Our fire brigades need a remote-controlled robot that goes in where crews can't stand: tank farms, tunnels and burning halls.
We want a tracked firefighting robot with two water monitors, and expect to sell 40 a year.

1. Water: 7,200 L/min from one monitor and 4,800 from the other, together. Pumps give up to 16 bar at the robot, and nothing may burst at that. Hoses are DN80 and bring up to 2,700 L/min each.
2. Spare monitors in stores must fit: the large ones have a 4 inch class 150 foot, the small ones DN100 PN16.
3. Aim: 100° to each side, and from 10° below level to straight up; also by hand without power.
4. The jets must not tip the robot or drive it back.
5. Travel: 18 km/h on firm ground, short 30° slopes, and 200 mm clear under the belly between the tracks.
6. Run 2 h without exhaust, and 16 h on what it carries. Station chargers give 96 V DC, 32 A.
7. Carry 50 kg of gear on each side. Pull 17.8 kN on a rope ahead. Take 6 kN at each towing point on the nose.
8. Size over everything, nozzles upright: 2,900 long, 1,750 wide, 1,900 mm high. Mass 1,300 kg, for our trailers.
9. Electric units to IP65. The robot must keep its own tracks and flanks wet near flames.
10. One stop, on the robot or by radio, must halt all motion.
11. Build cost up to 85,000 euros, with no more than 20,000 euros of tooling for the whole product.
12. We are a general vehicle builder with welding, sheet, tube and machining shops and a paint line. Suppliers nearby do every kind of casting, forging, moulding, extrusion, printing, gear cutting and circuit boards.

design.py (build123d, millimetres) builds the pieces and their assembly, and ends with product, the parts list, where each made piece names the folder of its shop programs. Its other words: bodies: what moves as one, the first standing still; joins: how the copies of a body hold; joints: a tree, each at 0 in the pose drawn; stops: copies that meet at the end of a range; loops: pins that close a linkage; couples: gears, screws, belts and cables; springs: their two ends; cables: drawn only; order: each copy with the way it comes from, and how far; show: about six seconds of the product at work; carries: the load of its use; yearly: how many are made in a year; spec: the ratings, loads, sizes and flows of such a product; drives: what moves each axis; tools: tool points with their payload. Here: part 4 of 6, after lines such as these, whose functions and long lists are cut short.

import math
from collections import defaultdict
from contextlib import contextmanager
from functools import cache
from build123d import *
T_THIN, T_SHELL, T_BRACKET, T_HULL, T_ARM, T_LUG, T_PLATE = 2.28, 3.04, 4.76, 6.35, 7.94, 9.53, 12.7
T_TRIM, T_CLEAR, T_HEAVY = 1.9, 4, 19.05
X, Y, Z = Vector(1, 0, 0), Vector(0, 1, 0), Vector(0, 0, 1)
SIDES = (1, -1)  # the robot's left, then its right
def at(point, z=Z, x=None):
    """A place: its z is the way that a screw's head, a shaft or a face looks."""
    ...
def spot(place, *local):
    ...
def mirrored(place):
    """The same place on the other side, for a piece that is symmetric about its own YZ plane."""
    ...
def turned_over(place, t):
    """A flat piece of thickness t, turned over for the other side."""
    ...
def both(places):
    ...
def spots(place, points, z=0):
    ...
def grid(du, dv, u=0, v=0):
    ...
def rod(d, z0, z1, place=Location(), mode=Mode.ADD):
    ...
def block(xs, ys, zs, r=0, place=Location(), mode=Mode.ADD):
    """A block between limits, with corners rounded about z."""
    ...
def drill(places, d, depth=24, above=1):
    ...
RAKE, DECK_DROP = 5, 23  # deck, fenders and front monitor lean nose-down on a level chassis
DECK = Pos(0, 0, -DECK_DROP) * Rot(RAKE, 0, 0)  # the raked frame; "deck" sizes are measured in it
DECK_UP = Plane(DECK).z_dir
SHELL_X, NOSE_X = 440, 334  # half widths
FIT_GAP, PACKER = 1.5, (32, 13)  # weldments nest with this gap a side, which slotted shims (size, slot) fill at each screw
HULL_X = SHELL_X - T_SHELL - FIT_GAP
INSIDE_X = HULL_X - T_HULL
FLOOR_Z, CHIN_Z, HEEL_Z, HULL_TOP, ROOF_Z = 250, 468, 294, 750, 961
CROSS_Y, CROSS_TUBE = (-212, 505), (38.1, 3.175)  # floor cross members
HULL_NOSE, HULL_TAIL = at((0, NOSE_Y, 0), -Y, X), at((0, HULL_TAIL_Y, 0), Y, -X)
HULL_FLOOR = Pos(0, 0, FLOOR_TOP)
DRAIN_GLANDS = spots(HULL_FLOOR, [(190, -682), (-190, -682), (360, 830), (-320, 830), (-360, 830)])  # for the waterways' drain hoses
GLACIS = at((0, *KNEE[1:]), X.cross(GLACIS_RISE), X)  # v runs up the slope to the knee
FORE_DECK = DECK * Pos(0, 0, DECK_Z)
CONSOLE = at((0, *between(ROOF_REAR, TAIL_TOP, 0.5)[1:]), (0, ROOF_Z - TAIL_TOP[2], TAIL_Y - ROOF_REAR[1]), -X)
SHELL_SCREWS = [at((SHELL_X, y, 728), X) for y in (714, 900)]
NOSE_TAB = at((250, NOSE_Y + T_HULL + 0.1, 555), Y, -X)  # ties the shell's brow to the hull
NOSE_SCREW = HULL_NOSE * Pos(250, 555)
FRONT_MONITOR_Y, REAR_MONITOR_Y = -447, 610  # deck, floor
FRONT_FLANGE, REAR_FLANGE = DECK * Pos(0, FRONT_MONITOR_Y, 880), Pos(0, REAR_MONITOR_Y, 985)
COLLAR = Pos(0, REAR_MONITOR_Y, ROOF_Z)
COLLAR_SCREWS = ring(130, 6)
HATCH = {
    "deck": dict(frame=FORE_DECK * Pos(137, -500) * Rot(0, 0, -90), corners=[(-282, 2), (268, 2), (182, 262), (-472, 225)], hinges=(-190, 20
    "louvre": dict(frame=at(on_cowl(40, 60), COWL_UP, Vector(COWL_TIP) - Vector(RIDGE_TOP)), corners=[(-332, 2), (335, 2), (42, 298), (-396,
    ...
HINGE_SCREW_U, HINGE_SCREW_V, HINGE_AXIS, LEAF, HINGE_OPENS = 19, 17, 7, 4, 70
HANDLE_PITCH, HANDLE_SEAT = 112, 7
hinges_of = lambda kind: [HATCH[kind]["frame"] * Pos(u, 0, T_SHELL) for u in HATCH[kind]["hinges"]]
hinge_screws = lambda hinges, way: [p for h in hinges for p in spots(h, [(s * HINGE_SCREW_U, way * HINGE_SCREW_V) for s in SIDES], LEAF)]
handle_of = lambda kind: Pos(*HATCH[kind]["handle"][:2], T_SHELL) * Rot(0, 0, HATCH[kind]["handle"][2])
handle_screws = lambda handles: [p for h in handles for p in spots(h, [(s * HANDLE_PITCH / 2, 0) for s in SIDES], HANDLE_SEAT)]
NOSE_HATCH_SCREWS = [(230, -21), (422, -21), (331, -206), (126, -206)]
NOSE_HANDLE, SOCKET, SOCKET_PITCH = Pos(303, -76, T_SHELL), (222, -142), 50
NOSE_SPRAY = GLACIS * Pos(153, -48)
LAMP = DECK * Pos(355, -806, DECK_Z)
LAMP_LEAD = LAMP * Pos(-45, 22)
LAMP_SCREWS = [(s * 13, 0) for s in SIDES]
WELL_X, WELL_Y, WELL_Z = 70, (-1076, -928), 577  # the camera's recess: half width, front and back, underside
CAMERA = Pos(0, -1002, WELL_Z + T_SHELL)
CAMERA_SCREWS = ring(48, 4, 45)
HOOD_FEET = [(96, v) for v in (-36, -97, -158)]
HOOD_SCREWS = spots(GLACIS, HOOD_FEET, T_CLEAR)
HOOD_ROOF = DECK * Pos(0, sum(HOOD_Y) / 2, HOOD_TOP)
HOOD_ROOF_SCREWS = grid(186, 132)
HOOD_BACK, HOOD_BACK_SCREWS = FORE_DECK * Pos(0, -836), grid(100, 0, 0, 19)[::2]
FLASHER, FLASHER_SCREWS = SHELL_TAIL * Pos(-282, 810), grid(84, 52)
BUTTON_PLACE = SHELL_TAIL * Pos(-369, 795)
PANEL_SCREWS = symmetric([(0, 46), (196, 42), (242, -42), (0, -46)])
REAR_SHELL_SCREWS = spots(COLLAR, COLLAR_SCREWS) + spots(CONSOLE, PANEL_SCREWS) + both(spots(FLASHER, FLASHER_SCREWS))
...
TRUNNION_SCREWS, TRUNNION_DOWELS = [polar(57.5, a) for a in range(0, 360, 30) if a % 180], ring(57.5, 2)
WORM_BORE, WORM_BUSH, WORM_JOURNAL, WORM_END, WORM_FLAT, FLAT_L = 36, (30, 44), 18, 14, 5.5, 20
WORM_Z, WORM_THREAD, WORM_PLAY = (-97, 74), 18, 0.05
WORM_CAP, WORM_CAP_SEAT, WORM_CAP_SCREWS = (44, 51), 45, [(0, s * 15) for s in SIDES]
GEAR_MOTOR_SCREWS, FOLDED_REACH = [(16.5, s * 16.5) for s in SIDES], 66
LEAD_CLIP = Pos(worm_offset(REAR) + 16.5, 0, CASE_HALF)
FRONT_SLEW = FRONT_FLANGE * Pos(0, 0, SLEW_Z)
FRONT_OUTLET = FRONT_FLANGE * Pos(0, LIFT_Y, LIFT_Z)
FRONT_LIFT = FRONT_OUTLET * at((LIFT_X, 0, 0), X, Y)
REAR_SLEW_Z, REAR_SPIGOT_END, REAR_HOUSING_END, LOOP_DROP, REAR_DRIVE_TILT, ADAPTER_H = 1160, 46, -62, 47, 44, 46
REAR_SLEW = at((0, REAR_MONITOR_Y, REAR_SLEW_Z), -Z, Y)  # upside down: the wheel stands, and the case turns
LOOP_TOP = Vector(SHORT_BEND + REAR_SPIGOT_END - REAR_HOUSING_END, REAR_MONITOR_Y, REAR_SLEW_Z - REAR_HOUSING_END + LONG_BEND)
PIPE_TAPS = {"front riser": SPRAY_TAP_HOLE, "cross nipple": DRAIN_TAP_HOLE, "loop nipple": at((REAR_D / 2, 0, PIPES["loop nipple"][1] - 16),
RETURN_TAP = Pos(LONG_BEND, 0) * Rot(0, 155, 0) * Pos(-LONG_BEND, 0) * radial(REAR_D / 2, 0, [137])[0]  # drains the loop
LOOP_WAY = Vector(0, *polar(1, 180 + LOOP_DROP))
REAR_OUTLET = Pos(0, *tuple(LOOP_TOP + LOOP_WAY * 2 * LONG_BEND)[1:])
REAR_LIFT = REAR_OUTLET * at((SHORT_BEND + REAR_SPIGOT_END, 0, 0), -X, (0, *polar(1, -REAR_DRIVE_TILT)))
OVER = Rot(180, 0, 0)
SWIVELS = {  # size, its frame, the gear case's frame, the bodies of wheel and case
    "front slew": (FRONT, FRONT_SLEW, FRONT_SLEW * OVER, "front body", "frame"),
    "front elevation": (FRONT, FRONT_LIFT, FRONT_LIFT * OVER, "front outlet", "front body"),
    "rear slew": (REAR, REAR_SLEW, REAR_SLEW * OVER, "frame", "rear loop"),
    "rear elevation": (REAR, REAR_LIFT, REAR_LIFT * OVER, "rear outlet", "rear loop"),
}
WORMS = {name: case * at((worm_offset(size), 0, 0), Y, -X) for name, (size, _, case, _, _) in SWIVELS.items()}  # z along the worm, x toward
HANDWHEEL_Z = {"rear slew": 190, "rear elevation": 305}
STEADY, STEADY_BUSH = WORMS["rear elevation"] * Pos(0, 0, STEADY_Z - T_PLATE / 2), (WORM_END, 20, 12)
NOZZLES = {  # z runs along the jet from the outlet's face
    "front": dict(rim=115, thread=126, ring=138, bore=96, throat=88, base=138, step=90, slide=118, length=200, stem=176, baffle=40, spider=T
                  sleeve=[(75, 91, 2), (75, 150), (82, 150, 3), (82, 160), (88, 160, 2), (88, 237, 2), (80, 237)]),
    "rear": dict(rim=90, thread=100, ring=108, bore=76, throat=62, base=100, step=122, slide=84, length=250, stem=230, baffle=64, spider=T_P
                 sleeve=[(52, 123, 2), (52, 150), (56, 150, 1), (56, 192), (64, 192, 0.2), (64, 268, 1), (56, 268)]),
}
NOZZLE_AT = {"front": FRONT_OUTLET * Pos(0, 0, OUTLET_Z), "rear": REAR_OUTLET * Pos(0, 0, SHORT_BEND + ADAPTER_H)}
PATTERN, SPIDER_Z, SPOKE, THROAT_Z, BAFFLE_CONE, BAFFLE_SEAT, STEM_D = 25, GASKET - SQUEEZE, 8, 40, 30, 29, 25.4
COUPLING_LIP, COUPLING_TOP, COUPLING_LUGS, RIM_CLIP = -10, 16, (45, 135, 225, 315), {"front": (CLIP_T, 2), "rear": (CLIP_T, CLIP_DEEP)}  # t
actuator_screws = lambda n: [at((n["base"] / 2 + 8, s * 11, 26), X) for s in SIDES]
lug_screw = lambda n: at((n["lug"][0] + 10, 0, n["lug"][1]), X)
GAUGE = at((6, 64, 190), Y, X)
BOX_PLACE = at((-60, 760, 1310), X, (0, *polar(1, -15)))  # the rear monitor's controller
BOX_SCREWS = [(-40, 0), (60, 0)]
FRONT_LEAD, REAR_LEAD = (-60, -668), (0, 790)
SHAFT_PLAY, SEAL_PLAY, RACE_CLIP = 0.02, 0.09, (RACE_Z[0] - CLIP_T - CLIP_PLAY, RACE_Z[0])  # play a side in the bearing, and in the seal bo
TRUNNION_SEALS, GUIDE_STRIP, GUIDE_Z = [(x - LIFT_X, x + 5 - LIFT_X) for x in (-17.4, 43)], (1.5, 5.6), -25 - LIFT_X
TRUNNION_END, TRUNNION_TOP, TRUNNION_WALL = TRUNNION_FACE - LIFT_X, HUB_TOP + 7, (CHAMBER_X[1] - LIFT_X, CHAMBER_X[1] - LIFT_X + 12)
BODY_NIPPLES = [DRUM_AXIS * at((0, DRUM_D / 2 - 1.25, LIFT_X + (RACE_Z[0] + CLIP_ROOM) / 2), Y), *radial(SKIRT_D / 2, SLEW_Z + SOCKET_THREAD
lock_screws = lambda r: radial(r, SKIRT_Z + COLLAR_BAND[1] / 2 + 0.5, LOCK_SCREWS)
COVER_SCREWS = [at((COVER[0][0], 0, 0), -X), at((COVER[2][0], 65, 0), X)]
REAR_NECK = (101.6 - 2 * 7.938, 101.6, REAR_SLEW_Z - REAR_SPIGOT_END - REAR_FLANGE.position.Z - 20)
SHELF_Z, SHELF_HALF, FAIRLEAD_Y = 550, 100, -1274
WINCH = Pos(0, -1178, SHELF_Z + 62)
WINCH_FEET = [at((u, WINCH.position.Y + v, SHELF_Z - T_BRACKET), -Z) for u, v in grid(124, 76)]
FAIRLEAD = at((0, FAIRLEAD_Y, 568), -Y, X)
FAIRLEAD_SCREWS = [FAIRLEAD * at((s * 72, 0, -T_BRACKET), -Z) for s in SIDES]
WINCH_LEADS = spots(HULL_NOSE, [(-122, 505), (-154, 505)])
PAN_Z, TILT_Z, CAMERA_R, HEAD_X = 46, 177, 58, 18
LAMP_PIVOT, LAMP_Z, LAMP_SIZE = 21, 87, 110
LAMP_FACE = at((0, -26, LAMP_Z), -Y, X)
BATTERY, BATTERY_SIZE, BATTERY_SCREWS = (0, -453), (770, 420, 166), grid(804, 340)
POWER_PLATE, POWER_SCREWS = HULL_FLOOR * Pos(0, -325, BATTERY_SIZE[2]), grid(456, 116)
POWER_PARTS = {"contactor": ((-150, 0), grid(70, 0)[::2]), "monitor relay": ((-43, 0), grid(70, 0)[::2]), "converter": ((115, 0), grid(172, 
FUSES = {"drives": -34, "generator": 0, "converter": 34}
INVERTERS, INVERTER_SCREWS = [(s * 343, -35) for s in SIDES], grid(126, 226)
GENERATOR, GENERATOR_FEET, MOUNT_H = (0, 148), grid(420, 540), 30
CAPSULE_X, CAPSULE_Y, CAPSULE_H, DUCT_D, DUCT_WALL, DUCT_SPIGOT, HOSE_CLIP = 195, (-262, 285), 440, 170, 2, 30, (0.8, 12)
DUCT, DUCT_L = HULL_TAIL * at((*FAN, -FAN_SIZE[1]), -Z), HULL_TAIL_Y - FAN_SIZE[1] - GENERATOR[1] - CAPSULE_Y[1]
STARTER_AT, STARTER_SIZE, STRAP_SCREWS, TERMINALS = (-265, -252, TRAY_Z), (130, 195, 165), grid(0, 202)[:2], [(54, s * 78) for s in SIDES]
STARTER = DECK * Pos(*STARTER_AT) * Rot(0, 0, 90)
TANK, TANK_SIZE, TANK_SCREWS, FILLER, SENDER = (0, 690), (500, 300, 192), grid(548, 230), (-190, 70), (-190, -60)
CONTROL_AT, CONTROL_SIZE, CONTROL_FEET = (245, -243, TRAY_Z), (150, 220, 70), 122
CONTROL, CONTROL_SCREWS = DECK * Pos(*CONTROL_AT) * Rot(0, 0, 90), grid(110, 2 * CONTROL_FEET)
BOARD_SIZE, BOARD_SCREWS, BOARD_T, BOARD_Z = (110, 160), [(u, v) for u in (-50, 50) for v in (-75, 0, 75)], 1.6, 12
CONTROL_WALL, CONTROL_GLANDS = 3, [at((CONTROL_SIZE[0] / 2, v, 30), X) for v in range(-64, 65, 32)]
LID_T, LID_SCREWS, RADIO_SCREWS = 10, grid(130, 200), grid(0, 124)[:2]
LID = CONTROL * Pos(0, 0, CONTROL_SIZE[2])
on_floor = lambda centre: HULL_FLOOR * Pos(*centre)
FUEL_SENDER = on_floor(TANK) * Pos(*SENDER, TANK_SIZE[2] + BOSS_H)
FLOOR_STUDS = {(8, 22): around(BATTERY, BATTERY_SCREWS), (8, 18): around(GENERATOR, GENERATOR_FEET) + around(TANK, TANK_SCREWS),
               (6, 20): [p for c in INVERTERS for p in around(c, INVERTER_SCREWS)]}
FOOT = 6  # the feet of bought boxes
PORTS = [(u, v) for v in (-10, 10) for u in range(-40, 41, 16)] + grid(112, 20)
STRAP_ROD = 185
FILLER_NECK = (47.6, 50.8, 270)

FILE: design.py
@cache
def make_fan():
    # frame and rotor as one solid
    half, deep = FAN_SIZE[0] / 2, FAN_SIZE[1]
    with BuildPart() as p:
        block((-half, half), (-half, half), (0, deep), 8)
        rod(DUCT_D, deep, deep + DUCT_SPIGOT)
        rod(DUCT_D - 4, 0, deep + DUCT_SPIGOT, mode=Mode.SUBTRACT)
        rod(76, 2, deep - 2)
        for k in range(7):
            block((30, DUCT_D / 2), (-22, 22), (-1, 1), place=Rot(0, 0, k * 360 / 7) * Pos(0, 0, deep / 2) * Rot(50, 0, 0))
        drill([at((u, v, 0), -Z) for u, v in grid(FAN_PITCH, FAN_PITCH)], 5, 14)
    return p.part


# ================================================================ the build, in its order
PLACES, BODIES, STEPS = defaultdict(list), defaultdict(list, frame=[]), [[]]
JOINS, JOINTS, STOPS, LOOPS, COUPLES, SPRINGS, DRIVES = ([] for _ in range(7))
HERE, NAMES = Location(), {1: "left", -1: "right"}
xyz = lambda v: [round(c, 5) + 0 for c in v]
way_of = lambda place, way=Z: (place * Pos(way)).position - place.position
sided = lambda place, side: place if side > 0 else mirrored(place)
flat_sided = lambda place, t, side: place if side > 0 else turned_over(place, t)
facing_out = lambda place, points, z: [place * Pos(u, v, z) * Rot(0, 0, math.degrees(math.atan2(v, u))) for u, v in points]
behind = lambda places, t: [p * Pos(0, 0, -t) * OVER for p in places]


def copies(name, places, body):
    names = [f"{name}-{len(PLACES[name]) + k + 1}" for k in range(len(places))]
    PLACES[name] += places
    BODIES[body] += names
    return names


def join(names, joins):
    JOINS.extend([name, other, kind] for kind, others in joins.items() for other in ([others] if isinstance(others, str) else others) for name in names)


def fit(name, places, way=Z, travel=60, body="frame", how={}, then=None, **joins):
    """Puts in one copy or a list of them, each from that way of its own frame, and joins them to the copies named.
    then: one more move on its way out, in its own frame."""
    many = isinstance(places, list)
    names, steps = copies(name, places if many else [places], body), defaultdict(list)
    for copy, place in zip(names, places if many else [places]):
        steps[tuple(tuple(xyz(way_of(place, move))) for move in ([way * travel, then] if then else [way]))].append(copy)
    STEPS[-1] += [{"put": together, **({"path": [*map(list, moves)]} if then else {"from": list(moves[0]), "travel": travel}), **how} for moves, together in steps.items()]
    join(names, joins)
    return names if many else names[0]


def fit_unit(parts, way=Z, travel=60, then=None):
    """A bought unit goes in whole. parts: (name, place, body)."""
    names = [copies(name, [place], body)[0] for name, place, body in parts]
    moved = lambda move: xyz(way_of(parts[0][1], move))
    STEPS[-1].append({"put": names, **({"path": [moved(way * travel), moved(then)]} if then else {"from": moved(way), "travel": travel})})
    return names


def screw(kind, d, length, places, body="frame", sunk=0, then=None):
    return fit(f"{kind} M{d}x{length}", places, Z, length + sunk + (1 if then else 10), body, then=then)


def panel_fit(name, places, thread, t):
    """A part that a nut holds in a panel of thickness t."""
    names = fit(name, places)
    fit(f"Panel nut M{thread}", behind(places, t), travel=34 if thread > 20 else 26)
    return names


def clinch(sheet, screws, t, d=5, body="frame"):
    """Nuts pressed into a sheet from behind; t: from each screw's place down to the sheet's far face."""
    fit(f"Clinch nut M{d}", behind(screws, t), Z, 10, body, press=sheet)


def weld_nuts(plate, screws, t, d):
    fit(f"Weld nut M{d}", behind(screws, t), Z, 12, weld=plate)


def shim(screws, t, way, travel, then=None):
    """Shims go in from that way before the screws are tightened; t: from each screw's place down to the gap."""
    fit("Slotted shim", [at(spot(s, 0, 0, -t - FIT_GAP), way_of(s), way) for s in screws], X, travel, then=then)


@contextmanager
def aside(name, *moves):
    """What is built apart, and then comes in by these moves, told from its place outward."""
    STEPS.append([])
    yield
    steps = STEPS.pop()
    way = {"path": [xyz(m) for m in moves]} if len(moves) > 1 else {"from": xyz(moves[0].normalized()), "travel": round(moves[0].length)}
    STEPS[-1] += [{"group": name, "steps": steps}, {"put": ["@" + name], **way}]


def joint(name, on, place, axis=Z, limits=None, kind="hinge", moves=None, **more):
    JOINTS.append({"name": name, "type": kind, "on": on, "moves": moves or name, "at": xyz(place.position), "axis": xyz(way_of(place, axis)), **({"range": list(limits)} if limits else {}), **more})


def stop(name, value, *between):
    STOPS.append({"joint": name, "at": value, "between": list(between)})


def drive(name, by, rated, peak, speed, brake=True):
    DRIVES.append({"joint": name, "by": list(by), "rated": rated, "peak": peak, "speed": speed, "brake": brake})


def clamp_end(place, body):
    """An end washer and its bolt, locked for running both ways."""
    fit("End washer", place, Z, 90, body)
    fit("Lock washer M12", place * Pos(0, 0, T_ARM), Z, 90, body)
    screw("Hexagon bolt", 12, 30, place * Pos(0, 0, T_ARM + 2), body)

def build_hull():
    pan = fit("Hull pan", HERE)
    fit("Cross member", [HULL_FLOOR * Pos(0, y, CROSS_TUBE[0] / 2) for y in CROSS_Y], travel=600, weld=pan)
    for (d, length), points in FLOOR_STUDS.items():
        fit(f"Clinch stud M{d} {length} long", spots(HULL_FLOOR, points, -T_HULL), -Z, 40, press=pan)
    clinch(pan, spots(HULL_TAIL, TAIL_BOLTS) + LUG_SCREWS, T_HULL, 10)
    fit("Nose gusset", [side_plane(x) for x in (SHELF_HALF - T_HULL, -SHELF_HALF)], Vector(1, 1, 0).normalized(), 400, weld=pan)
    fit("Fairlead plate", FAIRLEAD, weld=fit("Winch mount", HERE, -Y, weld=pan))
    for side in SIDES:
        wall = fit(f"Hull side {NAMES[side]}", HERE, X * side, 200, weld=pan)
        # the posts stand on their shoulders, and are welded with the outer frame screwed on as their jig
        fit("Post", [sided(at((INSIDE_X, *yz), X), side) for yz in PLAIN_POSTS], weld=wall)
        fit("Roller post", sided(at((INSIDE_X, *ROLLER), X), side), weld=wall)
        for screws in (FENDER_ARM_SCREWS, TAIL_ARM_SCREWS, SHELL_SCREWS):
            clinch(wall, [sided(s, side) for s in screws], screws[0].position.X - INSIDE_X, 8)
    panel_fit("Gland M20", WINCH_LEADS, 20, T_HULL)
    panel_fit("Gland M16", DRAIN_GLANDS, 16, T_HULL)


def build_drive(side):
    name, frame = NAMES[side], sided(DRIVE, side)
    sprocket, rotor, out = f"{name} track", f"{name} rotor", way_of(frame)
    meets = track_runs()[2][2]
    turned = frame * Rot(0, 0, meets if side > 0 else 180 - meets)
    keys = lambda key: fit(key, [turned * Rot(0, 0, a) * at((SHAFT_END / 2 - KEY_DEEP, 0, KEYS[key][0]), X, Z) for a in (0, 180)], Z, 20, sprocket)
    with aside(f"{name} gear motor", out * -17, Z * 600):
        _, carrier, sun = fit_unit([("Reducer case", frame, "frame"), ("Reducer carrier", turned, sprocket), ("Reducer sun", frame, rotor)])
        motor = fit_unit([("Motor stator", frame, "frame"), ("Motor rotor", frame, rotor)], -Z)
        screw("Cap screw", 10, 30, [frame * at((u, v, MOTOR_Z - 12), -Z) for u, v in MOTOR_SCREWS])
        fit_unit([("Brake magnet", frame, "frame"), ("Brake disc", frame, rotor)], -Z)
        screw("Cap screw", 8, 60, [frame * at((u, v, BRAKE_Z - BRAKE_L + 8), -Z) for u, v in BRAKE_SCREWS])
    fit("Bearing shim", frame * Pos(0, 0, SPIGOT_Z))  # chosen to set the tapered bearings' play
    with aside(f"{name} drive shaft", out * 120):
        shaft = fit("Drive shaft", turned, body=sprocket)
        for place in (frame * Pos(0, 0, CONES[0] - TAPER[2]), frame * Pos(0, 0, CONES[1] + TAPER[2]) * OVER):
            _, cone = fit_unit([("Taper cup", place, "frame"), ("Taper cone", place, sprocket)], -Z, 150)
            join([cone], {"press": shaft})
        keys("Reducer key")
        with aside(f"{name} drive housing", out * 230):
            housing = fit("Drive housing", frame)
            fit("Shaft seal", frame * Pos(0, 0, SEAL_Z + 1), -Z, 120, press=housing)
    screw("Cap screw", 10, 35, spots(frame, DRIVE_SCREWS, DRIVE_FLANGE))
    keys("Sprocket key")
    wheel = fit("Sprocket", turned * Pos(0, 0, sum(HUB_Z) / 2), Z, 120, sprocket)
    clamp_end(frame * Pos(0, 0, HUB_Z[1]), sprocket)
    joint(sprocket, "frame", frame * Pos(0, 0, CONES[0]), Z * side)
    joint(rotor, "frame", frame * Pos(0, 0, MOTOR_Z - 20), Z * side)
    COUPLES.append({"follows": rotor, "drive": sprocket, "ratio": DRIVE_RATIO, "between": [sun, carrier], "unit": True})
    drive(sprocket, motor, *DRIVE_TORQUE, 6 * MOTOR_RPM / DRIVE_RATIO)
    return wheel


def build_suspension(name, frame):
    """An arm with its strut and the inner half of its wheel. Gives that half, and the hub's place with z outward."""
    idler, out = name.endswith("idler"), math.copysign(1, frame.position.X)
    arm, wheel, strut, piston = (f"{name} {part}" for part in ("arm", "wheel", "tensioner" if idler else "damper", "rod"))
    unit = "Tensioner" if idler else "Front damper" if name.endswith("first") else "Damper"
    swing, anchor, coils = (IDLER_SWING, TENSIONER_TOP, IDLER_SPRING) if idler else (WHEEL_SWING, *DAMPERS[unit][2:])
    hub, ear, top, half = frame * Pos(ARM_L, 0), frame * Pos(*ARM_EAR), frame * strut_frame(anchor), WHEEL_BEARING[2] / 2
    outward, sideways = hub if way_of(frame).X * out > 0 else hub * OVER, Vector(-1, 1, 0).normalized()
    with aside(name, X * out * 320):
        casting = fit("Swing arm", frame, body=arm)
        fit("Arm bush", frame * Pos(0, 0, -BUSH_L / 2), Z, 60, arm, press=casting)
        fit("Ear bush", ear * Pos(0, 0, -WEB / 2), Z, 30, arm, press=casting)
        outer, _ = fit_unit([("Wheel bearing outer ring", hub * Pos(0, 0, -half), arm), ("Wheel bearing inner ring", hub * Pos(0, 0, -half), wheel)])
        join([outer], {"press": casting})
        fit("Bore circlip", hub * Pos(0, 0, half + 0.05), Z, 20, arm, snap=casting)
        seat = top * at((coils["start"], 0, 0), X)
        tube, rod_end, spring = fit_unit([(f"{unit} body", top, strut), (f"{unit} rod", top, piston), (f"{unit} spring", seat, strut)], sideways)
        SPRINGS.append({"copy": spring, "from": [strut, xyz(seat.position)], "to": [piston, xyz(spot(seat, 0, 0, coils["fitted_length"]))]})
        pin = fit("Clevis pin", ear, Z, 50, piston)
        fit("E-clip", ear * Pos(0, 0, -FORK / 2 - 1.225), -X, 25, piston, snap=pin)
        inner = fit("Road wheel", outward * OVER, Z, 40, wheel)
        fit("Axle", outward, -Z, 190, wheel)
    joint(arm, "frame", frame, limits=swing)
    joint(wheel, arm, hub, Z * math.copysign(1, way_of(frame).X))
    joint(strut, "frame", top)
    joint(piston, strut, top * Pos(STRUT_BORE[1], 0), -X, [round(s, 2) for s in strokes(swing, anchor)], "slide")
    LOOPS.append({"between": [piston, arm], "at": xyz(ear.position), "axis": xyz(way_of(ear))})
    for end in swing:
        stop(arm, end, rod_end, tube)
    return inner, outward


def build_roller(side, outer):
    """A return roller, shut in on its post beside the damper's eye. Gives its body's name and the roller."""
    name, offset = f"{NAMES[side]} {'outer' if outer else 'inner'} roller", (BOSS_W + ROLLER_HUB_L) / 2 + 0.2
    place = sided(at((TRACK_X + (offset if outer else -offset), *ROLLER), X), side)
    _, roller = fit_unit([("Roller hub", place, "frame"), ("Return roller", place, name)], Z, 280)
    joint(name, "frame", place, Z * side)
    return name, roller


def build_running_gear(side):
    stations = [f"{NAMES[side]} {station}" for station in ("first", "second", "third", "fourth", "idler")]
    return build_drive(side), build_roller(side, False), {f"{station} wheel": build_suspension(station, Pos((side - 1) * TRACK_X, 0, 0) * frame) for station, frame in zip(stations, LEFT_ARMS)}


def build_track(side, sprocket, inner_roller, wheels):
    """The track goes on from the side with the tensioner's nuts run back; the outer roller and the wheels' outer halves then close over its horns."""
    track = fit("Track", Pos(side * TRACK_X, 0, 0), X * side, 400)
    for wheel, (inner, hub) in wheels.items():
        fit("Road wheel", hub, Z, 160, wheel)
        clamp_end(hub * Pos(0, 0, WHEEL_SEAT), wheel)
        COUPLES.append({"follows": wheel, "drive": f"{NAMES[side]} track", "between": [inner, sprocket], "belt": track})
    for name, roller in (inner_roller, build_roller(side, True)):
        COUPLES.append({"follows": name, "drive": f"{NAMES[side]} track", "between": [roller, sprocket], "belt": track})


def build_skirt(side):
    fit("Post sleeve", [sided(at((FRAME_X - SLEEVE[2], *yz), X), side) for yz in PLAIN_POSTS], Z, 180)
    fit("Roller sleeve", sided(at((FRAME_X - SLEEVE[2] + ROLLER_HUB_L, *ROLLER), X), side), Z, 180)
    fit(f"Outer frame {NAMES[side]}", sided(side_plane(FRAME_X), side))
    screw("Countersunk screw", 12, 35, [sided(s, side) for s in spots(side_plane(FRAME_X + T_PLATE), POSTS)])
    fit("Skirt", flat_sided(side_plane(SKIRT_X - T_ARM), T_ARM, side), Z * side)
    screw("Button screw", 6, 20, [sided(s, side) for s in spots(side_plane(SKIRT_X), SKIRT_SCREWS)])
    for kind, (_, screws) in FLASHES.items():
        fit(f"{kind.capitalize()} flash", flat_sided(side_plane(SKIRT_X), T_TRIM, side), Z * side)
        screw("Button screw", 4, 8, [sided(s, side) for s in spots(side_plane(SKIRT_X + T_TRIM), screws)])


def bolted(name, place, screws, d, length, foot=FOOT):
    fit(name, place, Z, 600)
    screw("Cap screw", d, length, spots(place, screws, foot))


def lock_nuts(centre, studs, d, foot=FOOT):
    fit(f"Lock nut M{d}", spots(on_floor(centre), studs, foot), Z, 20)


def build_supply():
    fit("Traction battery", on_floor(BATTERY), Z, 600)
    lock_nuts(BATTERY, BATTERY_SCREWS, 8)
    bolted("Power plate", POWER_PLATE, POWER_SCREWS, 6, 16, T_ARM)
    for name, (centre, screws) in POWER_PARTS.items():
        bolted(name.capitalize(), POWER_PLATE * Pos(*centre, T_ARM), screws, 5, 12)
    for centre in INVERTERS:
        fit("Inverter", on_floor(centre), Z, 600)
        lock_nuts(centre, INVERTER_SCREWS, 6)
    fit("Rubber mount", spots(on_floor(GENERATOR), GENERATOR_FEET), Z, 600)
    bolted("Generator set", on_floor(GENERATOR) * Pos(0, 0, MOUNT_H), GENERATOR_FEET, 8, 16)
    tank, top = on_floor(TANK), TANK_SIZE[2]
    with aside("fuel tank", Z * 600):
        tray = fit("Tank tray", tank)
        hood = fit("Tank hood", tank * Rot(0, 0, 90), Z, 220, weld=tray)
        neck = fit("Filler neck", tank * Pos(*FILLER, top - 5), weld=hood)
        fit("Filler cap", tank * Pos(*FILLER, top - 5 + FILLER_NECK[2]), press=neck)
        fit("Threaded boss", tank * Pos(*SENDER, top), weld=hood)
        fit("Fuel sender", FUEL_SENDER, Z, 200)
    lock_nuts(TANK, TANK_SCREWS, 8, T_THIN)
    with aside("air duct", Y * 40, Z * 600):
        duct = fit("Air duct", DUCT)
        fit("Hose clip", DUCT * Pos(0, 0, 8), -Z, clamp=duct)
        fit("Hose clip", DUCT * Pos(0, 0, DUCT_L - 8 - HOSE_CLIP[1]), clamp=duct)


def build_trays():
    fit("Starter battery", STARTER, Z, 600)
    fit("Strap rod", spots(STARTER, STRAP_SCREWS, STRAP_ROD - T_HULL), Z, 400)
    fit("Battery strap", STARTER * Pos(0, 0, STARTER_SIZE[2]), Z, 100)
    fit("Lock nut M6", spots(STARTER, STRAP_SCREWS, STARTER_SIZE[2] + T_THIN), Z, 30)
    with aside("control box", DECK_UP * 300):
        fit("Control box", CONTROL)
        panel_fit("Gland M20", [CONTROL * g for g in CONTROL_GLANDS], 20, CONTROL_WALL)
        fit("Controller board", CONTROL * Pos(0, 0, BOARD_Z), Z, 80)
        screw("Cap screw", 3, 6, spots(CONTROL, BOARD_SCREWS, BOARD_Z + BOARD_T))
    screw("Cap screw", 5, 12, spots(CONTROL, CONTROL_SCREWS, FOOT))
    bolted("Control lid", LID, LID_SCREWS, 5, 20, LID_T)
    bolted("Radio", LID * Pos(0, 0, LID_T), RADIO_SCREWS, 5, 12)


def weld_collector(place, pipe):
    back = fit("Collector back", place * Pos(0, 0, -COLLECTOR_BACK), weld=pipe)
    wall = fit("Collector wall", place * Pos(0, 0, -T_HEAVY - COLLECTOR_DEEP), weld=back)
    fit("Collector face", place * Pos(0, 0, -T_HEAVY), weld=wall)
    return wall


def build_waterways():
    middle, through = DECK * Pos(0, FRONT_MONITOR_Y, MAIN_Z), HULL_X - BRIDGE_X + T_HULL
    with aside("front waterway", Z * 700):
        tee = fit("Tee", middle)
        for side, collector, cross in zip(SIDES, COLLECTORS, CROSS_NIPPLES):
            start = (side * MAIN_X, MAIN_BEND, 0)
            nipple = fit("Cross nipple", cross, weld=tee)
            fit("Valve boss", cross * DRAIN_TAP_HOLE, weld=nipple)
            bend = fit("Main bend", middle * at(start, -Y, X * -side), -X, weld=nipple)
            main = fit("Side main", middle * at(start, Y, -Z), weld=bend)
            hanger = fit("Pipe hanger", DECK * at((side * MAIN_X, HANGER_Y, MAIN_Z), Y, Z * side), Z, 260, weld=main)
            weld_nuts(hanger, [sided(b, side) for b in HANGER_BOLTS], through, 8)
            weld_collector(collector, main)
        riser = fit("Front riser", middle * Pos(0, 0, TEE), weld=tee)
        floor = fit("Bridge floor", DECK * Pos(0, FRONT_MONITOR_Y, BRIDGE_FLOOR), Z, 260, weld=riser)
        bridge = fit("Front bridge", DECK, Z, 260, weld=[riser, floor])
        weld_nuts(bridge, both(FRONT_BRIDGE_BOLTS), through, 12)
        fit("Box bracket", [DECK * Pos(CONTROL_AT[0] + s * CONTROL_FEET, 0) for s in SIDES], Y, weld=bridge)
        fit("Battery shelf", DECK * Pos(STARTER_AT[0], 0), Y, weld=bridge)
        fit("Front deck flange", FRONT_FLANGE, weld=riser)
        fit("Valve boss", SPRAY_TAP, weld=riser)
        fit("Spray valve", SPRAY_TAP * Pos(0, 0, VALVE_BOSS_H), Z, 30)
        fit("Drain valve", DRAIN_VALVES[:4], Z, 20)
        for name, place, screws in (("Distribution box", FRONT_BOX, JUNCTION_SCREWS), ("Winch relay", WINCH_RELAY, JUNCTION_SCREWS), ("Fuse block", FUSE_BLOCK, FUSE_SCREWS)):
            fit(name, place)
            screw("Cap screw", 5, 12, spots(place, screws, FOOT))
    start = (0, REAR_MONITOR_Y + SHORT_BEND, REAR_MAIN_Z)
    with aside("rear waterway", Z * 500):
        bend = fit("Short bend", at(start, -Y, Z))
        wall = weld_collector(COLLECTORS[2], fit("Rear main", at(start, Y, -Z), weld=bend))
        riser = fit("Rear riser", Pos(0, REAR_MONITOR_Y, REAR_MAIN_Z + SHORT_BEND), weld=bend)
        diaphragm = fit("Bridge diaphragm", Pos(0, REAR_MONITOR_Y, DIAPHRAGM_Z), Z, 100, weld=riser)
        ribs = fit("Bridge rib", [at((0, REAR_MONITOR_Y + s * RIB_Y, 0), Y * s, X * -s) for s in SIDES], Z, 20, weld=diaphragm)
        bridge = fit("Rear bridge", REAR_BRIDGE, Z, 400, weld=[riser, *ribs])
        for side in SIDES:
            ear = fit("Collector ear", flat_sided(at((0, EAR_Y, 0), -Y, X), T_HULL, side), X, weld=wall)
            weld_nuts(ear, [sided(b, side) for b in EAR_BOLTS], through, 8)
        fit("Drain valve", DRAIN_VALVES[4], Z, 20)
        weld_nuts(bridge, both(HOOP_BOLTS), through, 8)
        fit("Rear deck flange", REAR_FLANGE, weld=riser)
        fit("Distribution box", REAR_BOX)
        screw("Cap screw", 5, 12, spots(REAR_BOX, JUNCTION_SCREWS, FOOT))
    screw("Hexagon bolt", 12, 25, both(FRONT_BRIDGE_BOLTS))
    screw("Button screw", 8, 25, both(HOOP_BOLTS + HANGER_BOLTS + EAR_BOLTS))
    for bolts, way in ((FRONT_BRIDGE_BOLTS, DECK_UP * 200), (HOOP_BOLTS, Z * 200), (HANGER_BOLTS, way_of(DECK, Y * 85))):
        shim(both(bolts), T_HULL, way, round(way.length))
    for side in SIDES:
        shim([sided(b, side) for b in EAR_BOLTS], T_HULL, X * side, 26, Y * -200 * side)


def build_shell():
    with aside("shell", Z * 500):
        front = fit("Front shell", HERE)
        cheeks = fit("Well cheek", [side_plane(x) for x in (WELL_X - T_SHELL, -WELL_X)], -Y, 200, weld=front)
        fit("Camera well", HERE, -Z, 200, weld=cheeks)
        fit("Nose tab", both([NOSE_TAB]), -Y, weld=front)
        cowl = fit("Engine cowl", HERE, Z, 100, weld=front)
        flanks = [fit(f"Shell flank {NAMES[side]}", HERE, X * side, 100, weld=[front, cowl]) for side in SIDES]
        rear = fit("Rear shell", HERE, Vector(0, 1, 1).normalized(), 100, weld=[cowl, *flanks])
        for sheet, kind, sides in ((front, "deck", SIDES), (cowl, "louvre", SIDES), *zip(flanks, ["side"] * 2, ([1], [-1]))):
            clinch(sheet, [sided(s, side) for side in sides for s in hinge_screws(hinges_of(kind), -1)], LEAF + 2 * T_SHELL)
        clinch(front, both(spots(GLACIS, NOSE_HATCH_SCREWS) + spots(GLACIS, HOOD_FEET)) + spots(HOOD_BACK, HOOD_BACK_SCREWS), T_SHELL)
        clinch(front, both(spots(LAMP, LAMP_SCREWS)), T_SHELL, 6)
        clinch(rear, REAR_SHELL_SCREWS, T_SHELL)
        panel_fit("Nose nozzle", both([NOSE_SPRAY]), 16, T_SHELL)
        panel_fit("Gland M12", both([LAMP_LEAD]), 12, T_SHELL)
        panel_fit("Gland M16", [FORE_DECK * Pos(*FRONT_LEAD), Pos(*REAR_LEAD, ROOF_Z)], 16, T_SHELL)
        panel_fit("Gland M20", both([SPRAY_PORT]), 20, T_SHELL)
        panel_fit("Stop button", [mirrored(BUTTON_PLACE)], 22, T_SHELL)
        panel_fit("Start button", [BUTTON_PLACE], 22, T_SHELL)
        base, yoke, head = fit_unit([("Camera base", CAMERA, "frame"), ("Camera yoke", CAMERA, "camera pan"), ("Camera head", CAMERA * at((0, 0, TILT_Z), X, Y), "camera tilt")], Z, 260)
        screw("Cap screw", 6, 12, behind(spots(CAMERA, CAMERA_SCREWS), T_SHELL))
    joint("camera pan", "frame", CAMERA * Pos(0, 0, PAN_Z), limits=(-170, 170))
    joint("camera tilt", "camera pan", CAMERA * Pos(HEAD_X, 0, TILT_Z), -X, (0, 180))
    drive("camera pan", [base, yoke], 1, 2, 60)
    drive("camera tilt", [yoke, head], 1, 2, 60)
    screw("Cap screw", 8, 16, both([NOSE_SCREW]))


def build_hinges(name, hinges, kind, **more):
    """The hatches stay where they are put, by their hinges' friction; a pod falls shut, or lies open past its centre."""
    pod = kind == "Pod hinge"
    for place in hinges:
        leaf, flap = fit_unit([(f"{kind} leaf", place, "frame"), (f"{kind} flap", place, name)], Z, 30)
    joint(name, "frame", hinges[0] * Pos(0, 0, HINGE_AXIS), X, (0, HINGE_OPENS), holds_by="hand" if pod else [flap, leaf], **more)
    stop(name, HINGE_OPENS, flap, leaf)
    screw("Button screw", 5, 8 if pod else 10, hinge_screws(hinges, 1), name)


def build_handle(place, body="frame"):
    fit("Handle", place, body=body)
    screw("Cap screw", 5, 12, handle_screws([place]), body)


spray_side = lambda side: DECK * Pos((side - 1) * SPRAY_X, 0, 0)
spray_bosses = lambda side: [spray_side(side) * Pos(SPRAY_X, y, SPRAY_Z + SPRAY_D / 2) for y in SPRAY_Y]


def build_fender_rail(side):
    arm_places, shell_places = ([sided(s, side) for s in places] for places in (FENDER_ARM_SCREWS, SHELL_SCREWS))
    with aside(f"{NAMES[side]} fender rail", DECK_UP * 300):
        pipe = fit("Spray pipe", spray_side(side))
        fit("Fender arm", [DECK * Pos(0, y, 0) * Rot(0, 0, -90 * side) for y in FENDER_ARM_Y], Z, 150, weld=pipe)
        fit("Threaded boss", spray_bosses(side), weld=pipe)
        fit("Hose fitting", spray_side(side) * SPRAY_FEED)
    fit("Fender arm", DECK * TAIL_ARM * Pos((side - 1) * (HULL_X - SHELL_X), 0) * Rot(0, 0, -90 * side), Y, 320)
    screw("Countersunk screw", 8, 30, arm_places + [sided(s, side) for s in TAIL_ARM_SCREWS])
    screw("Button screw", 8, 20, shell_places)
    shim(arm_places, T_LUG + T_SHELL, -DECK_UP, 60, Vector(0, 110 * side, 25))
    shim(shell_places, T_SHELL, -Z, 60, Z * 400)

def build_fender(side):
    name, on_deck = NAMES[side], lambda places: [sided(DECK * p, side) for p in places]
    pod, lid, latch = DECK * Pos(side * POD_X, 0, 0), f"{name} pod", f"{name} latch"
    hinges = [pod * h for h in POD_HINGES]
    with aside(f"{name} fender", DECK_UP * 60, X * side * 20, DECK_UP * 640):
        fender = fit(f"Fender {name}", DECK)
        clinch(fender, hinge_screws(hinges, -1), LEAF + T_SHELL)
        clinch(fender, spots(pod * POD_SEAT, POD_SEAT_SCREWS), T_THIN + T_SHELL)
    screw("Hexagon bolt", 8, 12, on_deck(FENDER_SCREWS))
    fit("Pipe saddle", spray_side(side) * SADDLE, -Z, 70, then=Vector(300 * side, 500, 0))
    screw("Button screw", 5, 10, spots(spray_side(side) * SADDLE, SADDLE_SCREWS))
    fit("Spray nozzle", [b * Pos(0, 0, BOSS_H) for b in spray_bosses(side)])
    fit("Lance", spray_side(side) * SPRAY_TIP, Z, 170)
    fit("Basket", DECK * Pos(side * BASKET_X, 0, FENDER_Z))
    screw("Button screw", 8, 16, on_deck(BASKET_SCREWS))
    with aside(f"{name} pod front", way_of(DECK, TAIL_UP) * 60):
        clinch(fit("Pod front", pod), spots(pod * LATCH, LATCH_SCREWS), T_THIN)
    screw("Button screw", 5, 8, spots(pod * POD_SEAT, POD_SEAT_SCREWS))
    with aside(lid, way_of(DECK, TAIL_UP) * 300):
        back = fit("Pod back", pod, body=lid)
        for screws, above in ((hinge_screws(hinges, 1), LEAF), (handle_screws([pod * POD_HANDLE]), HANDLE_SEAT), (spots(pod * KEEPER, KEEPER_SCREWS), 0)):
            clinch(back, screws, above + T_THIN, body=lid)
        for s in SIDES:
            fit(f"Pod cheek {NAMES[s]}", pod, X * s, body=lid, weld=back)
        build_handle(pod * POD_HANDLE, lid)
        keeper = fit("Latch keeper", pod * KEEPER, body=lid)
        screw("Button screw", 5, 6, spots(pod * KEEPER, KEEPER_SCREWS, 2), lid)
    build_hinges(lid, hinges, "Pod hinge", after={latch: LATCH_OPENS})
    screw("Button screw", 5, 10, hinge_screws(hinges, -1))
    base, lever = fit_unit([("Latch base", pod * LATCH, "frame"), ("Latch lever", pod * LATCH, latch)])
    screw("Button screw", 5, 6, spots(pod * LATCH, LATCH_SCREWS, 2))
    joint(latch, "frame", pod * LATCH * Pos(*LATCH_PIVOT), X, (0, LATCH_OPENS), holds_by=[lever, base])
    stop(latch, 0, lever, keeper)
    stop(latch, LATCH_OPENS, lever, base)


def build_covers():
    socket = mirrored(GLACIS * Pos(*SOCKET, T_SHELL))
    fit("Cradle", CRADLE, Z, 130)
    screw("Button screw", 8, 16, spots(CRADLE, CRADLE_SCREWS, T_THIN))
    for name, way in (("Front deck plate", -Y), ("Rear deck plate", Y)):
        fit(name, FORE_DECK, Z, 19, then=way, how={"path": [xyz(DECK_UP * 19), xyz(way_of(DECK, way) * 60), xyz(X * 260), xyz(DECK_UP * 200)]})
    fit("Deck collar", COLLAR)
    screw("Button screw", 5, 8, spots(COLLAR, COLLAR_SCREWS, T_SHELL))
    for side in SIDES:
        for kind, hatch in HATCH.items():
            name, hinges = f"{NAMES[side]} {kind} hatch", [sided(h, side) for h in hinges_of(kind)]
            handle = sided(hatch["frame"] * handle_of(kind), side)
            with aside(name, way_of(handle) * 60):
                sheet = fit(f"{kind.capitalize()} hatch", flat_sided(hatch["frame"], T_SHELL, side), body=name)
                clinch(sheet, hinge_screws(hinges, 1), LEAF + T_SHELL, body=name)
                clinch(sheet, handle_screws([handle]), HANDLE_SEAT + T_SHELL, body=name)
            build_handle(handle, name)
            build_hinges(name, hinges, "Hinge" if kind == "deck" else "Cranked hinge")
            screw("Button screw", 5, 12, hinge_screws(hinges, -1))
        handle = sided(GLACIS * NOSE_HANDLE, side)
        with aside(f"{NAMES[side]} nose hatch", way_of(GLACIS) * 60):
            sheet = fit("Nose hatch" if side > 0 else "Socket hatch", flat_sided(GLACIS, T_SHELL, side))
            clinch(sheet, handle_screws([handle]), HANDLE_SEAT + T_SHELL)
            if side < 0:
                clinch(sheet, spots(socket, grid(SOCKET_PITCH, SOCKET_PITCH)), T_SHELL)
        screw("Button screw", 5, 8, [sided(s, side) for s in spots(GLACIS, NOSE_HATCH_SCREWS, T_SHELL)])
        build_handle(handle)
        fit(f"Hood cheek {NAMES[side]}", HERE, way_of(GLACIS))
        fit("Hood strip", flat_sided(GLACIS * Pos(0, 0, T_CLEAR), T_TRIM, side), Z * side, 50, then=X * 100)
        screw("Button screw", 5, 12, [sided(s * Pos(0, 0, T_TRIM), side) for s in HOOD_SCREWS], then=X * side * 30 + Z * 150)
    fit("Hood back", HOOD_BACK, Z, 130)
    screw("Button screw", 5, 8, spots(HOOD_BACK, HOOD_BACK_SCREWS, T_THIN))
    fit("Hood roof", HOOD_ROOF)
    screw("Button screw", 4, 12, spots(HOOD_ROOF, HOOD_ROOF_SCREWS, T_CLEAR))
    fit("Nut M4", behind(spots(HOOD_ROOF, HOOD_ROOF_SCREWS), T_CLEAR), Z, 10, then=Y * 200)
    fit("Charging socket", socket)
    screw("Button screw", 5, 10, spots(socket, grid(SOCKET_PITCH, SOCKET_PITCH), 4))


def build_tail():
    face = CONSOLE * Pos(0, 0, T_SHELL)
    with aside("control panel", way_of(CONSOLE) * 80):
        panel = fit("Control panel", CONSOLE)
        fit("Display", spots(face, DISPLAYS), snap=panel)
        panel_fit("Fuel gauge", [face * Pos(*PANEL_GAUGE)], 42, T_SHELL)
        panel_fit("Key switch", [face * Pos(*ISOLATOR)], 22, T_SHELL)
        panel_fit("Aerial", [face * Pos(*AERIAL)], 22, T_SHELL)
    screw("Button screw", 5, 8, spots(face, PANEL_SCREWS))
    for place in both([FLASHER]):
        colour = "Red" if place.position.X < 0 else "Blue"
        fit_unit([(f"{colour} flasher housing", place, "frame"), (f"{colour} flasher lens", place, "frame")])
        screw("Button screw", 5, 12, spots(place, FLASHER_SCREWS, 6))
    face = HULL_TAIL * Pos(0, 0, T_SHELL)
    with aside("tail grille", Y * 300):
        fit("Tail grille", HERE)
        fit("Fan", HULL_TAIL * Pos(*FAN) * OVER)
        screw("Button screw", 5, 12, spots(face, grid(FAN_PITCH, FAN_PITCH, *FAN)))
    screw("Button screw", 6, 10, spots(face, GRILLE_SCREWS))
    screw("Cap screw", 10, 16, spots(HULL_TAIL, TAIL_BOLTS))
    screw("Button screw", 5, 8, HEEL_SCREWS)
    fit("Tail camera", TAIL_CAMERA)
    screw("Cap screw", 5, 16, spots(TAIL_CAMERA, TAIL_CAMERA_SCREWS, FOOT))
    fit("Inlet O-ring", [i * Pos(0, 0, 1.4) for i in INLETS])
    fit("Hose inlet", INLETS)
    screw("Cap screw", 8, 25, [s for i in INLETS for s in spots(i, INLET_SCREWS, INLET_FLANGE)])


def build_nose():
    fit("Chin cover", CHIN_COVER)
    screw("Button screw", 5, 8, spots(CHIN_COVER, CHIN_COVER_SCREWS, T_THIN))
    fit("Fairlead", FAIRLEAD)
    screw("Hexagon bolt", 8, 16, FAIRLEAD_SCREWS)
    drum = WINCH * at((0, 0, 0), X, Y)
    drive("winch", fit_unit([("Winch case", WINCH, "frame"), ("Winch drum", drum, "winch")], Z, 300), 400, 450, 140)
    joint("winch", "frame", drum)
    screw("Hexagon bolt", 8, 20, WINCH_FEET)
    for k, place in enumerate(both([TOW]) + both(LOWER_LUGS)):
        tow = k < 2
        with aside(f"lug {k + 1}", way_of(place) * 120):
            base = fit("Tow base" if tow else "Lashing base", place)
            lugs = fit("Tow lug" if tow else "Lashing lug", [place * at((s * (TOW_LUG_X if tow else LOWER_LUG_X) - T_LUG / 2, 0, T_LUG), X, Y) for s in SIDES], Y, weld=base)
            if tow:
                fit("Tow pin", place * at((0, TOW_PIN[0], T_LUG + TOW_PIN[1]), X), Z, 100, weld=lugs)
        screw("Cap screw", 10, 25, spots(place, TOW_SCREWS if tow else LOWER_SCREWS, T_LUG))
    for place in both([LAMP]):
        fit("Lamp bracket", place)
        screw("Button screw", 6, 10, spots(place, LAMP_SCREWS, 3))
        fit_unit([("Lamp housing", place, "frame"), ("Lamp reflector", place * LAMP_FACE, "frame")])
        screw("Cap screw", 8, 55, place * at((27, 0, LAMP_PIVOT), X))


def swivel_piece(name, piece, z, way, travel=90, **joins):
    """A piece that turns with the spigot; way: the end that it goes on from, along the swivel's z."""
    size, frame, _, turning, _ = SWIVELS[name]
    return fit(f"{'Front' if size == FRONT else 'Rear'} {piece}", frame * Pos(0, 0, z), Z * way, travel, turning, **joins)


def fit_race(name, way):
    _, frame, _, turning, fixed = SWIVELS[name]
    fit_unit([(f"{name.split()[0].capitalize()} race {part}", frame * Pos(0, 0, RACE_Z[0]), body) for part, body in (("outer ring", fixed), ("inner ring", turning))], Z * way, 90)


def fit_swivel_keys(name):
    size, frame, _, turning, _ = SWIVELS[name]
    fit("Swivel key", [frame * Rot(0, 0, a) * at((size / 2 - SWIVEL_KEY_DEEP, 0, SWIVEL_KEY_Z), X, Z) for a in SWIVEL_KEYS], Z, 4.3, turning, then=X * (90 if name == "front elevation" else -90))


def fit_gear_case(name, way):
    _, frame, case, _, fixed = SWIVELS[name]
    with aside(f"{name} case", way_of(frame) * way * 100):
        housing = fit(f"{name.split()[0].capitalize()} gear case", case, body=fixed)
        fit("Worm bush", WORMS[name] * Pos(0, 0, -WORM_BUSH[1]), Z, 110, fixed, press=housing)
    return housing


def fit_bearing_cap(name, way):
    (_, frame, _, _, fixed), label = SWIVELS[name], name.split()[0].capitalize()
    with aside(f"{name} cap", way_of(frame) * way * 100):
        fit(f"{label} bearing cap", frame, body=fixed)
        fit(f"{label} cap O-ring", frame * Pos(0, 0, sum(CAP_GROOVE) / 2), Z, 20, fixed)


def build_spigot(name, spigot):
    """The swivel's pieces, threaded over the spigot's sealed end."""
    fit_bearing_cap(name, -1)
    fit_swivel_keys(name)
    wheel = swivel_piece(name, "worm wheel", 0, -1)
    housing = fit_gear_case(name, -1)
    fit_race(name, -1)
    swivel_piece(name, "circlip", RACE_CLIP[0] + CLIP_PLAY / 2, -1, snap=spigot)
    swivel_piece(name, "swivel O-ring", sum(SEAL_GROOVE) / 2, -1, 20)
    return wheel, housing


def build_worm_drive(name, wheel, housing, limits, speed, axis=Z):
    size, frame, case, turning, fixed = SWIVELS[name]
    place, body, reach = WORMS[name], f"{name} worm", HANDWHEEL_Z.get(name, 0)
    away = {"front elevation": Y * -100, "rear elevation": X * -250}.get(name, Z * 60)
    worm = fit("Worm", place, Z, 100, body, {"lead": WORM_LEAD, "at": xyz(place.position), "path": [xyz(way_of(place, move)) for move in (Z * 100, Y * -6, Z * 48, away)]}, away)
    fit("Worm bush", place * Pos(0, 0, WORM_BUSH[0]), Z, 60, fixed, press=housing)
    port = case * at((-case_radius(size), 0, 0), -X)
    if name == "front slew":
        screw("Set screw", 6, 8, port)  # plugs the grease port
    elif size == REAR:
        fit("Grease nipple", port, Z, 20, fixed)
    by = fit_unit([(f"{name.capitalize()} motor", place, fixed), (f"{name.capitalize()} motor output", place, body)], Z, 33, away)
    screw("Cap screw", 4, 16, [place * Pos(-u, v, BARREL_HALF + 8) for u, v in GEAR_MOTOR_SCREWS], fixed, 90)
    if name == "front elevation":
        fit("Drive cover", case, -Z, 100, fixed)
        for length, s in zip((35, 16), COVER_SCREWS):
            fit("Large washer M6", case * s, body=fixed)
            screw("Cap screw", 6, length, case * s * Pos(0, 0, 1.6), fixed)
    if name == "rear elevation":
        fit("Steady bush", STEADY, Z, 100, fixed, press="Shaft steady-1")
    handwheel = place * Pos(0, 0, reach) if reach else place * Pos(0, 0, WORM_Z[0]) * OVER
    fit("Handwheel" if reach else "Override hexagon", handwheel, Z, 30, body)
    screw("Set screw", 6, 8, handwheel * at((WORM_FLAT + 7.98, 0, -11), X), body)
    if reach:
        end = place * Pos(0, 0, -BARREL_HALF) * OVER
        fit("Worm cap", end, Z, 60, fixed)
        screw("Cap screw", 5, 50, spots(end, WORM_CAP_SCREWS, WORM_CAP_SEAT), fixed)
    carried = turning if turning != "frame" else fixed
    joint(name, fixed if carried == turning else turning, frame, axis, limits, moves=carried)
    joint(body, fixed, place)
    COUPLES.append({"follows": body, "drive": name, "ratio": WORM_TEETH[size] * round(axis.Z) * (1 if carried == turning else -1), "between": [worm, wheel]})
    drive(name, by, 200 if size == FRONT else 150, 300 if size == FRONT else 250, speed)


def build_nozzle(kind, rim):
    n, place, label, outlet, sleeve = NOZZLES[kind], NOZZLE_AT[kind], kind.capitalize(), f"{kind} outlet", f"{kind} pattern"
    turned = place * Rot(0, 0, n["turn"])
    fit(f"{label} coupling ring", place, body=outlet)
    fit("Coupling circlip" if kind == "front" else "Rear circlip", place * Pos(0, 0, COUPLING_LIP), body=outlet, snap=rim)
    fit(f"{label} nozzle gasket", place * Pos(0, 0, -SQUEEZE / 2), body=outlet)
    with aside(f"{kind} nozzle", way_of(place) * 60):
        fit(f"{label} nozzle barrel", place, body=outlet)
        fit(f"{label} nozzle spider", place * Pos(0, 0, SPIDER_Z), -Z, 60, outlet)
        fit(f"{label} nozzle stem", place, Z, 260, outlet)
        screw("Cap screw", 10, 35 if kind == "front" else 30, place * Pos(0, 0, SPIDER_Z) * OVER, outlet)
        fit(f"{label} nozzle baffle", place * Pos(0, 0, n["stem"]), body=outlet)
        screw("Cap screw", 10, 45, place * Pos(0, 0, n["stem"] + BAFFLE_SEAT), outlet, 40)
        fit(f"{label} sleeve O-ring", place * Pos(0, 0, n["length"] - 37.5), Z, 80, outlet)
        shaper = fit(f"{label} pattern sleeve", place, Z, 180, sleeve)
        if kind == "rear":
            fit("Nozzle bumper", place, Z, 100, sleeve, snap=shaper)
        by = fit_unit([(f"{label} actuator", turned, outlet), (f"{label} actuator rod", turned, sleeve)], X)
        screw("Cap screw", 5, 16, [turned * s for s in actuator_screws(n)], outlet)
        screw("Cap screw", 5, 16, turned * lug_screw(n), sleeve)
    joint(sleeve, outlet, place * Pos(0, 0, n["step"] + 40), Z, (0, PATTERN), "slide")
    drive(sleeve, by, 500, 800, 7)


def stud_flange(place, kind):
    fit("Flange stud", spots(place, flange_bolts(kind), FLANGE_STUD - FLANGE_T), Z, 40)
    fit(f"{kind.capitalize()} flange gasket", place * Pos(0, 0, -1.8))


def bolt_flange(place, kind):
    fit("Washer M16", facing_out(place, flange_bolts(kind), 20), Z, 25, then=X * 150)
    fit("Nut M16", facing_out(place, flange_bolts(kind), 23), Z, 22, then=X * 150)


def build_front_monitor():
    body, outlet, lift = "front body", "front outlet", "front elevation"
    stud_flange(FRONT_FLANGE, "front")
    fit("Slew base", FRONT_SLEW)
    bolt_flange(FRONT_FLANGE, "front")
    with aside("front swivel", DECK_UP * 80):
        slew = build_spigot("front slew", fit("Front spigot", FRONT_SLEW, body=body))
    screw("Cap screw", 6, 65, spots(FRONT_SLEW, swivel_screws(FRONT), CASE_HALF + CAP_T))
    fit("Socket gasket", FRONT_SLEW * Pos(0, 0, COLLAR_Z + SOCKET_DEEP - GASKET + SQUEEZE / 2), body=body)
    with aside("front head", DECK_UP * 200):
        fit("Monitor body", FRONT_FLANGE, body=body)
        fit("Grease nipple", [FRONT_FLANGE * s for s in BODY_NIPPLES], Z, 20, body)
        with aside("trunnion", X * -220):
            casting = fit("Monitor outlet", FRONT_OUTLET, body=outlet)
            fit("Dowel", spots(FRONT_LIFT, TRUNNION_DOWELS, TRUNNION_END - TRUNNION_FLANGE), Z, 30, outlet, press=casting)
            fit("Socket gasket", FRONT_LIFT * Pos(0, 0, TRUNNION_END - SQUEEZE / 2), Z, 30, outlet)
            trunnion = fit("Trunnion", FRONT_LIFT, body=outlet)
            screw("Cap screw", 6, 20, spots(FRONT_LIFT, TRUNNION_SCREWS, TRUNNION_END + TRUNNION_FLANGE), outlet)
            fit("Guide strip", FRONT_LIFT * Pos(0, 0, GUIDE_Z), Z, 160, outlet, snap=trunnion)
            for groove in TRUNNION_SEALS:
                swivel_piece(lift, "swivel O-ring", sum(groove) / 2, 1, 150)
            fit("Pressure gauge", FRONT_OUTLET * GAUGE, Z, 30, outlet)
        swivel_piece(lift, "circlip", RACE_CLIP[0] + CLIP_PLAY / 2, 1, snap=trunnion)
        fit_race(lift, 1)
        fit_swivel_keys(lift)
        housing = fit_gear_case(lift, 1)
        wheel = swivel_piece(lift, "worm wheel", 0, 1)
        swivel_piece(lift, "circlip", HUB_TOP + CLIP_PLAY / 2, 1, snap=trunnion)
        fit_bearing_cap(lift, 1)
        screw("Cap screw", 6, 65, spots(FRONT_LIFT, swivel_screws(FRONT), CASE_HALF + CAP_T), body)
        # 0 is square to the raked deck, and -5 is plumb when the monitor looks ahead
        # the full dip is for the sides, and the controller ends it at 105 over the nose, where hood and lamps stand
        build_worm_drive(lift, wheel, housing, (-RAKE, 120), 10)
    screw("Set screw", 10, 10, [FRONT_FLANGE * s for s in lock_screws(COLLAR_BAND[0] / 2 + 9.95)], body)
    build_worm_drive("front slew", *slew, (-160, 160), 12)
    build_nozzle("front", casting)


def build_rear_monitor():
    loop, outlet = "rear loop", "rear outlet"
    stud_flange(REAR_FLANGE, "rear")
    with aside("rear monitor", Z * 100):
        flange = fit("Monitor flange", REAR_FLANGE)
        neck = fit("Monitor neck", REAR_FLANGE * Pos(0, 0, 20), weld=flange)
        fit("Neck gusset", [REAR_FLANGE * Rot(0, 0, a) * at((REAR_NECK[1] / 2, T_HULL / 2, 20), -Y, X) for a in (0, 90, 180, 270)], X, weld=[flange, neck])
        slew = build_spigot("rear slew", fit("Rear spigot", REAR_SLEW, -Z, weld=neck))
        with aside("rear loop", Z * 100):
            foot = fit("Swivel housing", REAR_SLEW, body=loop)
            bend = fit("Long bend", at((0, REAR_MONITOR_Y, REAR_SLEW_Z - REAR_HOUSING_END), Z, X), body=loop, weld=foot)
            nipple = fit("Loop nipple", at((LONG_BEND, LOOP_TOP.Y, LOOP_TOP.Z), X, Z), body=loop, weld=bend)
            bend = fit("Return bend", at(LOOP_TOP, X, LOOP_WAY), body=loop, weld=nipple)
            for pipe, tap in ((nipple, PLACES["Loop nipple"][0] * PIPE_TAPS["loop nipple"]), (bend, PLACES["Return bend"][0] * RETURN_TAP)):
                fit("Valve boss", tap, Z, 20, loop, weld=pipe)
                fit("Screw plug", tap * Pos(0, 0, VALVE_BOSS_H), Z, 20, loop)
            fit("Swivel housing", REAR_LIFT, body=loop, weld=bend)
            fit("Shaft steady", STEADY, -X, body=loop, weld=nipple)
            fit("Controller bracket", side_plane(BOX_PLACE.position.X), -Z, body=loop, weld=foot)
        screw("Cap screw", 6, 60, facing_out(REAR_SLEW, swivel_screws(REAR), CASE_HALF + CAP_T), loop, then=X * 80)
        with aside("rear outlet", X * -36, Y * -250):
            bend = fit("Short bend", REAR_OUTLET * at((SHORT_BEND, 0, 0), -X, Z), body=outlet)
            adapter = fit("Nozzle adapter", NOZZLE_AT["rear"], body=outlet, weld=bend)
            lift = build_spigot("rear elevation", fit("Rear spigot", REAR_LIFT, -Z, body=outlet, weld=bend))
        screw("Cap screw", 6, 60, facing_out(REAR_LIFT, swivel_screws(REAR), CASE_HALF + CAP_T), loop, 30)
        # the controller ends the dip at 103 over the pods (75 to 115 of slew), and at 114 over the louvres' handles (20 to 40)
        build_worm_drive("rear elevation", *lift, (0, 120), 10, -Z)
        build_worm_drive("rear slew", *slew, (-120, 120), 10, -Z)
        build_nozzle("rear", adapter)
        clip = SWIVELS["rear slew"][2] * LEAD_CLIP
        fit("Lead clip", clip, X, 60, loop)
        screw("Button screw", 4, 8, clip * Pos(0, 0, 1.6), loop)
        fit("Monitor controller", BOX_PLACE, -Z, body=loop)
        screw("Cap screw", 6, 16, spots(BOX_PLACE, BOX_SCREWS, T_HULL), loop)
    bolt_flange(REAR_FLANGE, "rear")


build_hull()
RUNNING_GEAR = {hand: build_running_gear(hand) for hand in SIDES}
build_supply()
build_waterways()
build_trays()
build_shell()
for hand in SIDES:
    build_fender_rail(hand)
    build_track(hand, *RUNNING_GEAR[hand])
    build_skirt(hand)
    build_fender(hand)
build_covers()
build_nose()
build_tail()
build_front_monitor()
build_rear_monitor()

# ================================================================ cables and hoses
# Rails
#   96 V: traction battery > isolator and fuses, under the right deck hatch: 300 A > contactor > two inverters (125 A each at 20 km/h, 250 A peak);
#         80 A < generator (62 A); 15 A > converter, which the key switch enables. The socket charges at 32 A through the battery's own protected port.
#   24 V, 40 A: converter, which limits its current > controller board, the fused sockets of both distribution boxes, and monitor relay > both monitors' sockets
#   12 V: starter battery, charged by engine and converter > terminal fuse 350 A > starter, and reversing contactor > winch (310 A at full pull, 35 mm2)
# Drivers and inputs
#   track motors: one inverter each, three 35 mm2 phase leads and one lead for encoder and thermistor; the inverters hang on the CAN bus
#   track brakes, fuel solenoid, start relay, and the coils of contactor, monitor relay and winch relay: low-side switches of the board, fed through the stop loop
#   work lights and spray valve (front loom), flashers and the fan's run input (rear loom): low-side switches of the board; the fan's power comes from the rear box
#   monitors: their own three-axis controllers on 24 V and CAN, which drive the slew, elevation and pattern motors and read encoders and gauge
#   cameras, displays, radio: 24 V and CAN, the camera's motors through the stop loop; key switch, start button and fuel sender: inputs of the board (rear loom)
# Stop loop: key switch, stop button and the radio's stop relay in series. When it opens, tracks, winch, monitors and camera lose their power,
#   the brakes close and the engine stops.
# Recoil: both jets level and to one side would push the robot over. The controller keeps the sum of their level thrusts under 5000 N
#   by raising a jet, and raises both when the board's tilt sensor finds the robot leaning or sliding.
# Thin leads are drawn as one line with both their cores, and all without their plugs and ties
CABLES = []
ORANGE, RUBBER, RED_LEAD = "orange plastic", "black rubber", "red plastic"
into = lambda place: place * OVER


def cable(d, finish, *route):
    """route: places (the cable runs along their z), points in between, and the name of a body where it passes to another."""
    body, stations = "frame", []
    for item in route:
        if isinstance(item, str):
            body = item
        else:
            stations.append((body, item.position, way_of(item)) if isinstance(item, Location) else (body, Vector(item), None))
    middle = lambda k: (stations[k + 1][1] - stations[k][1]).normalized() + (stations[k][1] - stations[k - 1][1]).normalized()
    CABLES.append({"d": d, "finish": finish, "through": [[b, [round(c, 1) for c in p], [round(c, 3) for c in (middle(k) if way is None else way).normalized()]] for k, (b, p, way) in enumerate(stations)]})


def through(gland):
    """From inside, out through a gland."""
    return gland * Pos(0, 0, -16), gland * Pos(0, 0, 19)


def coil(axis, turns, r=11):
    """The curled part of a lead, round a line through those points."""
    line = Edge.make_spline([Vector(p) for p in axis])
    frames = [Plane(line @ (k / turns / 4), z_dir=line % (k / turns / 4), x_dir=(line % (k / turns / 4)).cross(Y)).location for k in range(4 * turns + 1)]
    return [f * Rot(0, 0, 90 * k) * at((r, 0, 0), (0, 2 * math.pi * r, line.length / turns)) for k, f in enumerate(frames)]


def lug(stud, way):
    return at(Vector(stud) + Z * 2, way)


PLUS, MINUS = (spot(on_floor(BATTERY), -290, v, BATTERY_SIZE[2] + 8) for v in (150, 185))
on_plate = lambda part, u, v, z: spot(POWER_PLATE * Pos(*POWER_PARTS[part][0], T_ARM), u, v, z)
CONTACTOR_IN, CONTACTOR_OUT, RELAY_IN, RELAY_OUT = (on_plate(part, s * 14, 0, z) for part, z in (("contactor", 78), ("monitor relay", 52)) for s in SIDES)
FUSE_IN, FUSED = FUSE_BLOCK * at((0, 36, 44), -X), {name: FUSE_BLOCK * at((u, -36, 41), (-1, -0.5, 0.3 + (u + 34) / 80)) for name, u in FUSES.items()}
STARTER_PLUS, STARTER_MINUS = (spot(STARTER, u, v, STARTER_SIZE[2] + 8) for u, v in TERMINALS)
on_engine = lambda place: on_floor(GENERATOR) * Pos(0, 0, MOUNT_H) * place
engine_socket = lambda x, z, end=0: on_engine(at((x, CAPSULE_Y[end], z), -Y if end else Y))
port = lambda box, k: box * Pos(*PORTS[k], 30)


def from_board(k):
    gland = CONTROL * CONTROL_GLANDS[k]
    return at(spot(gland, 0, 0, -62) - DECK_UP * 13, way_of(gland) + DECK_UP * 0.3), *through(gland)
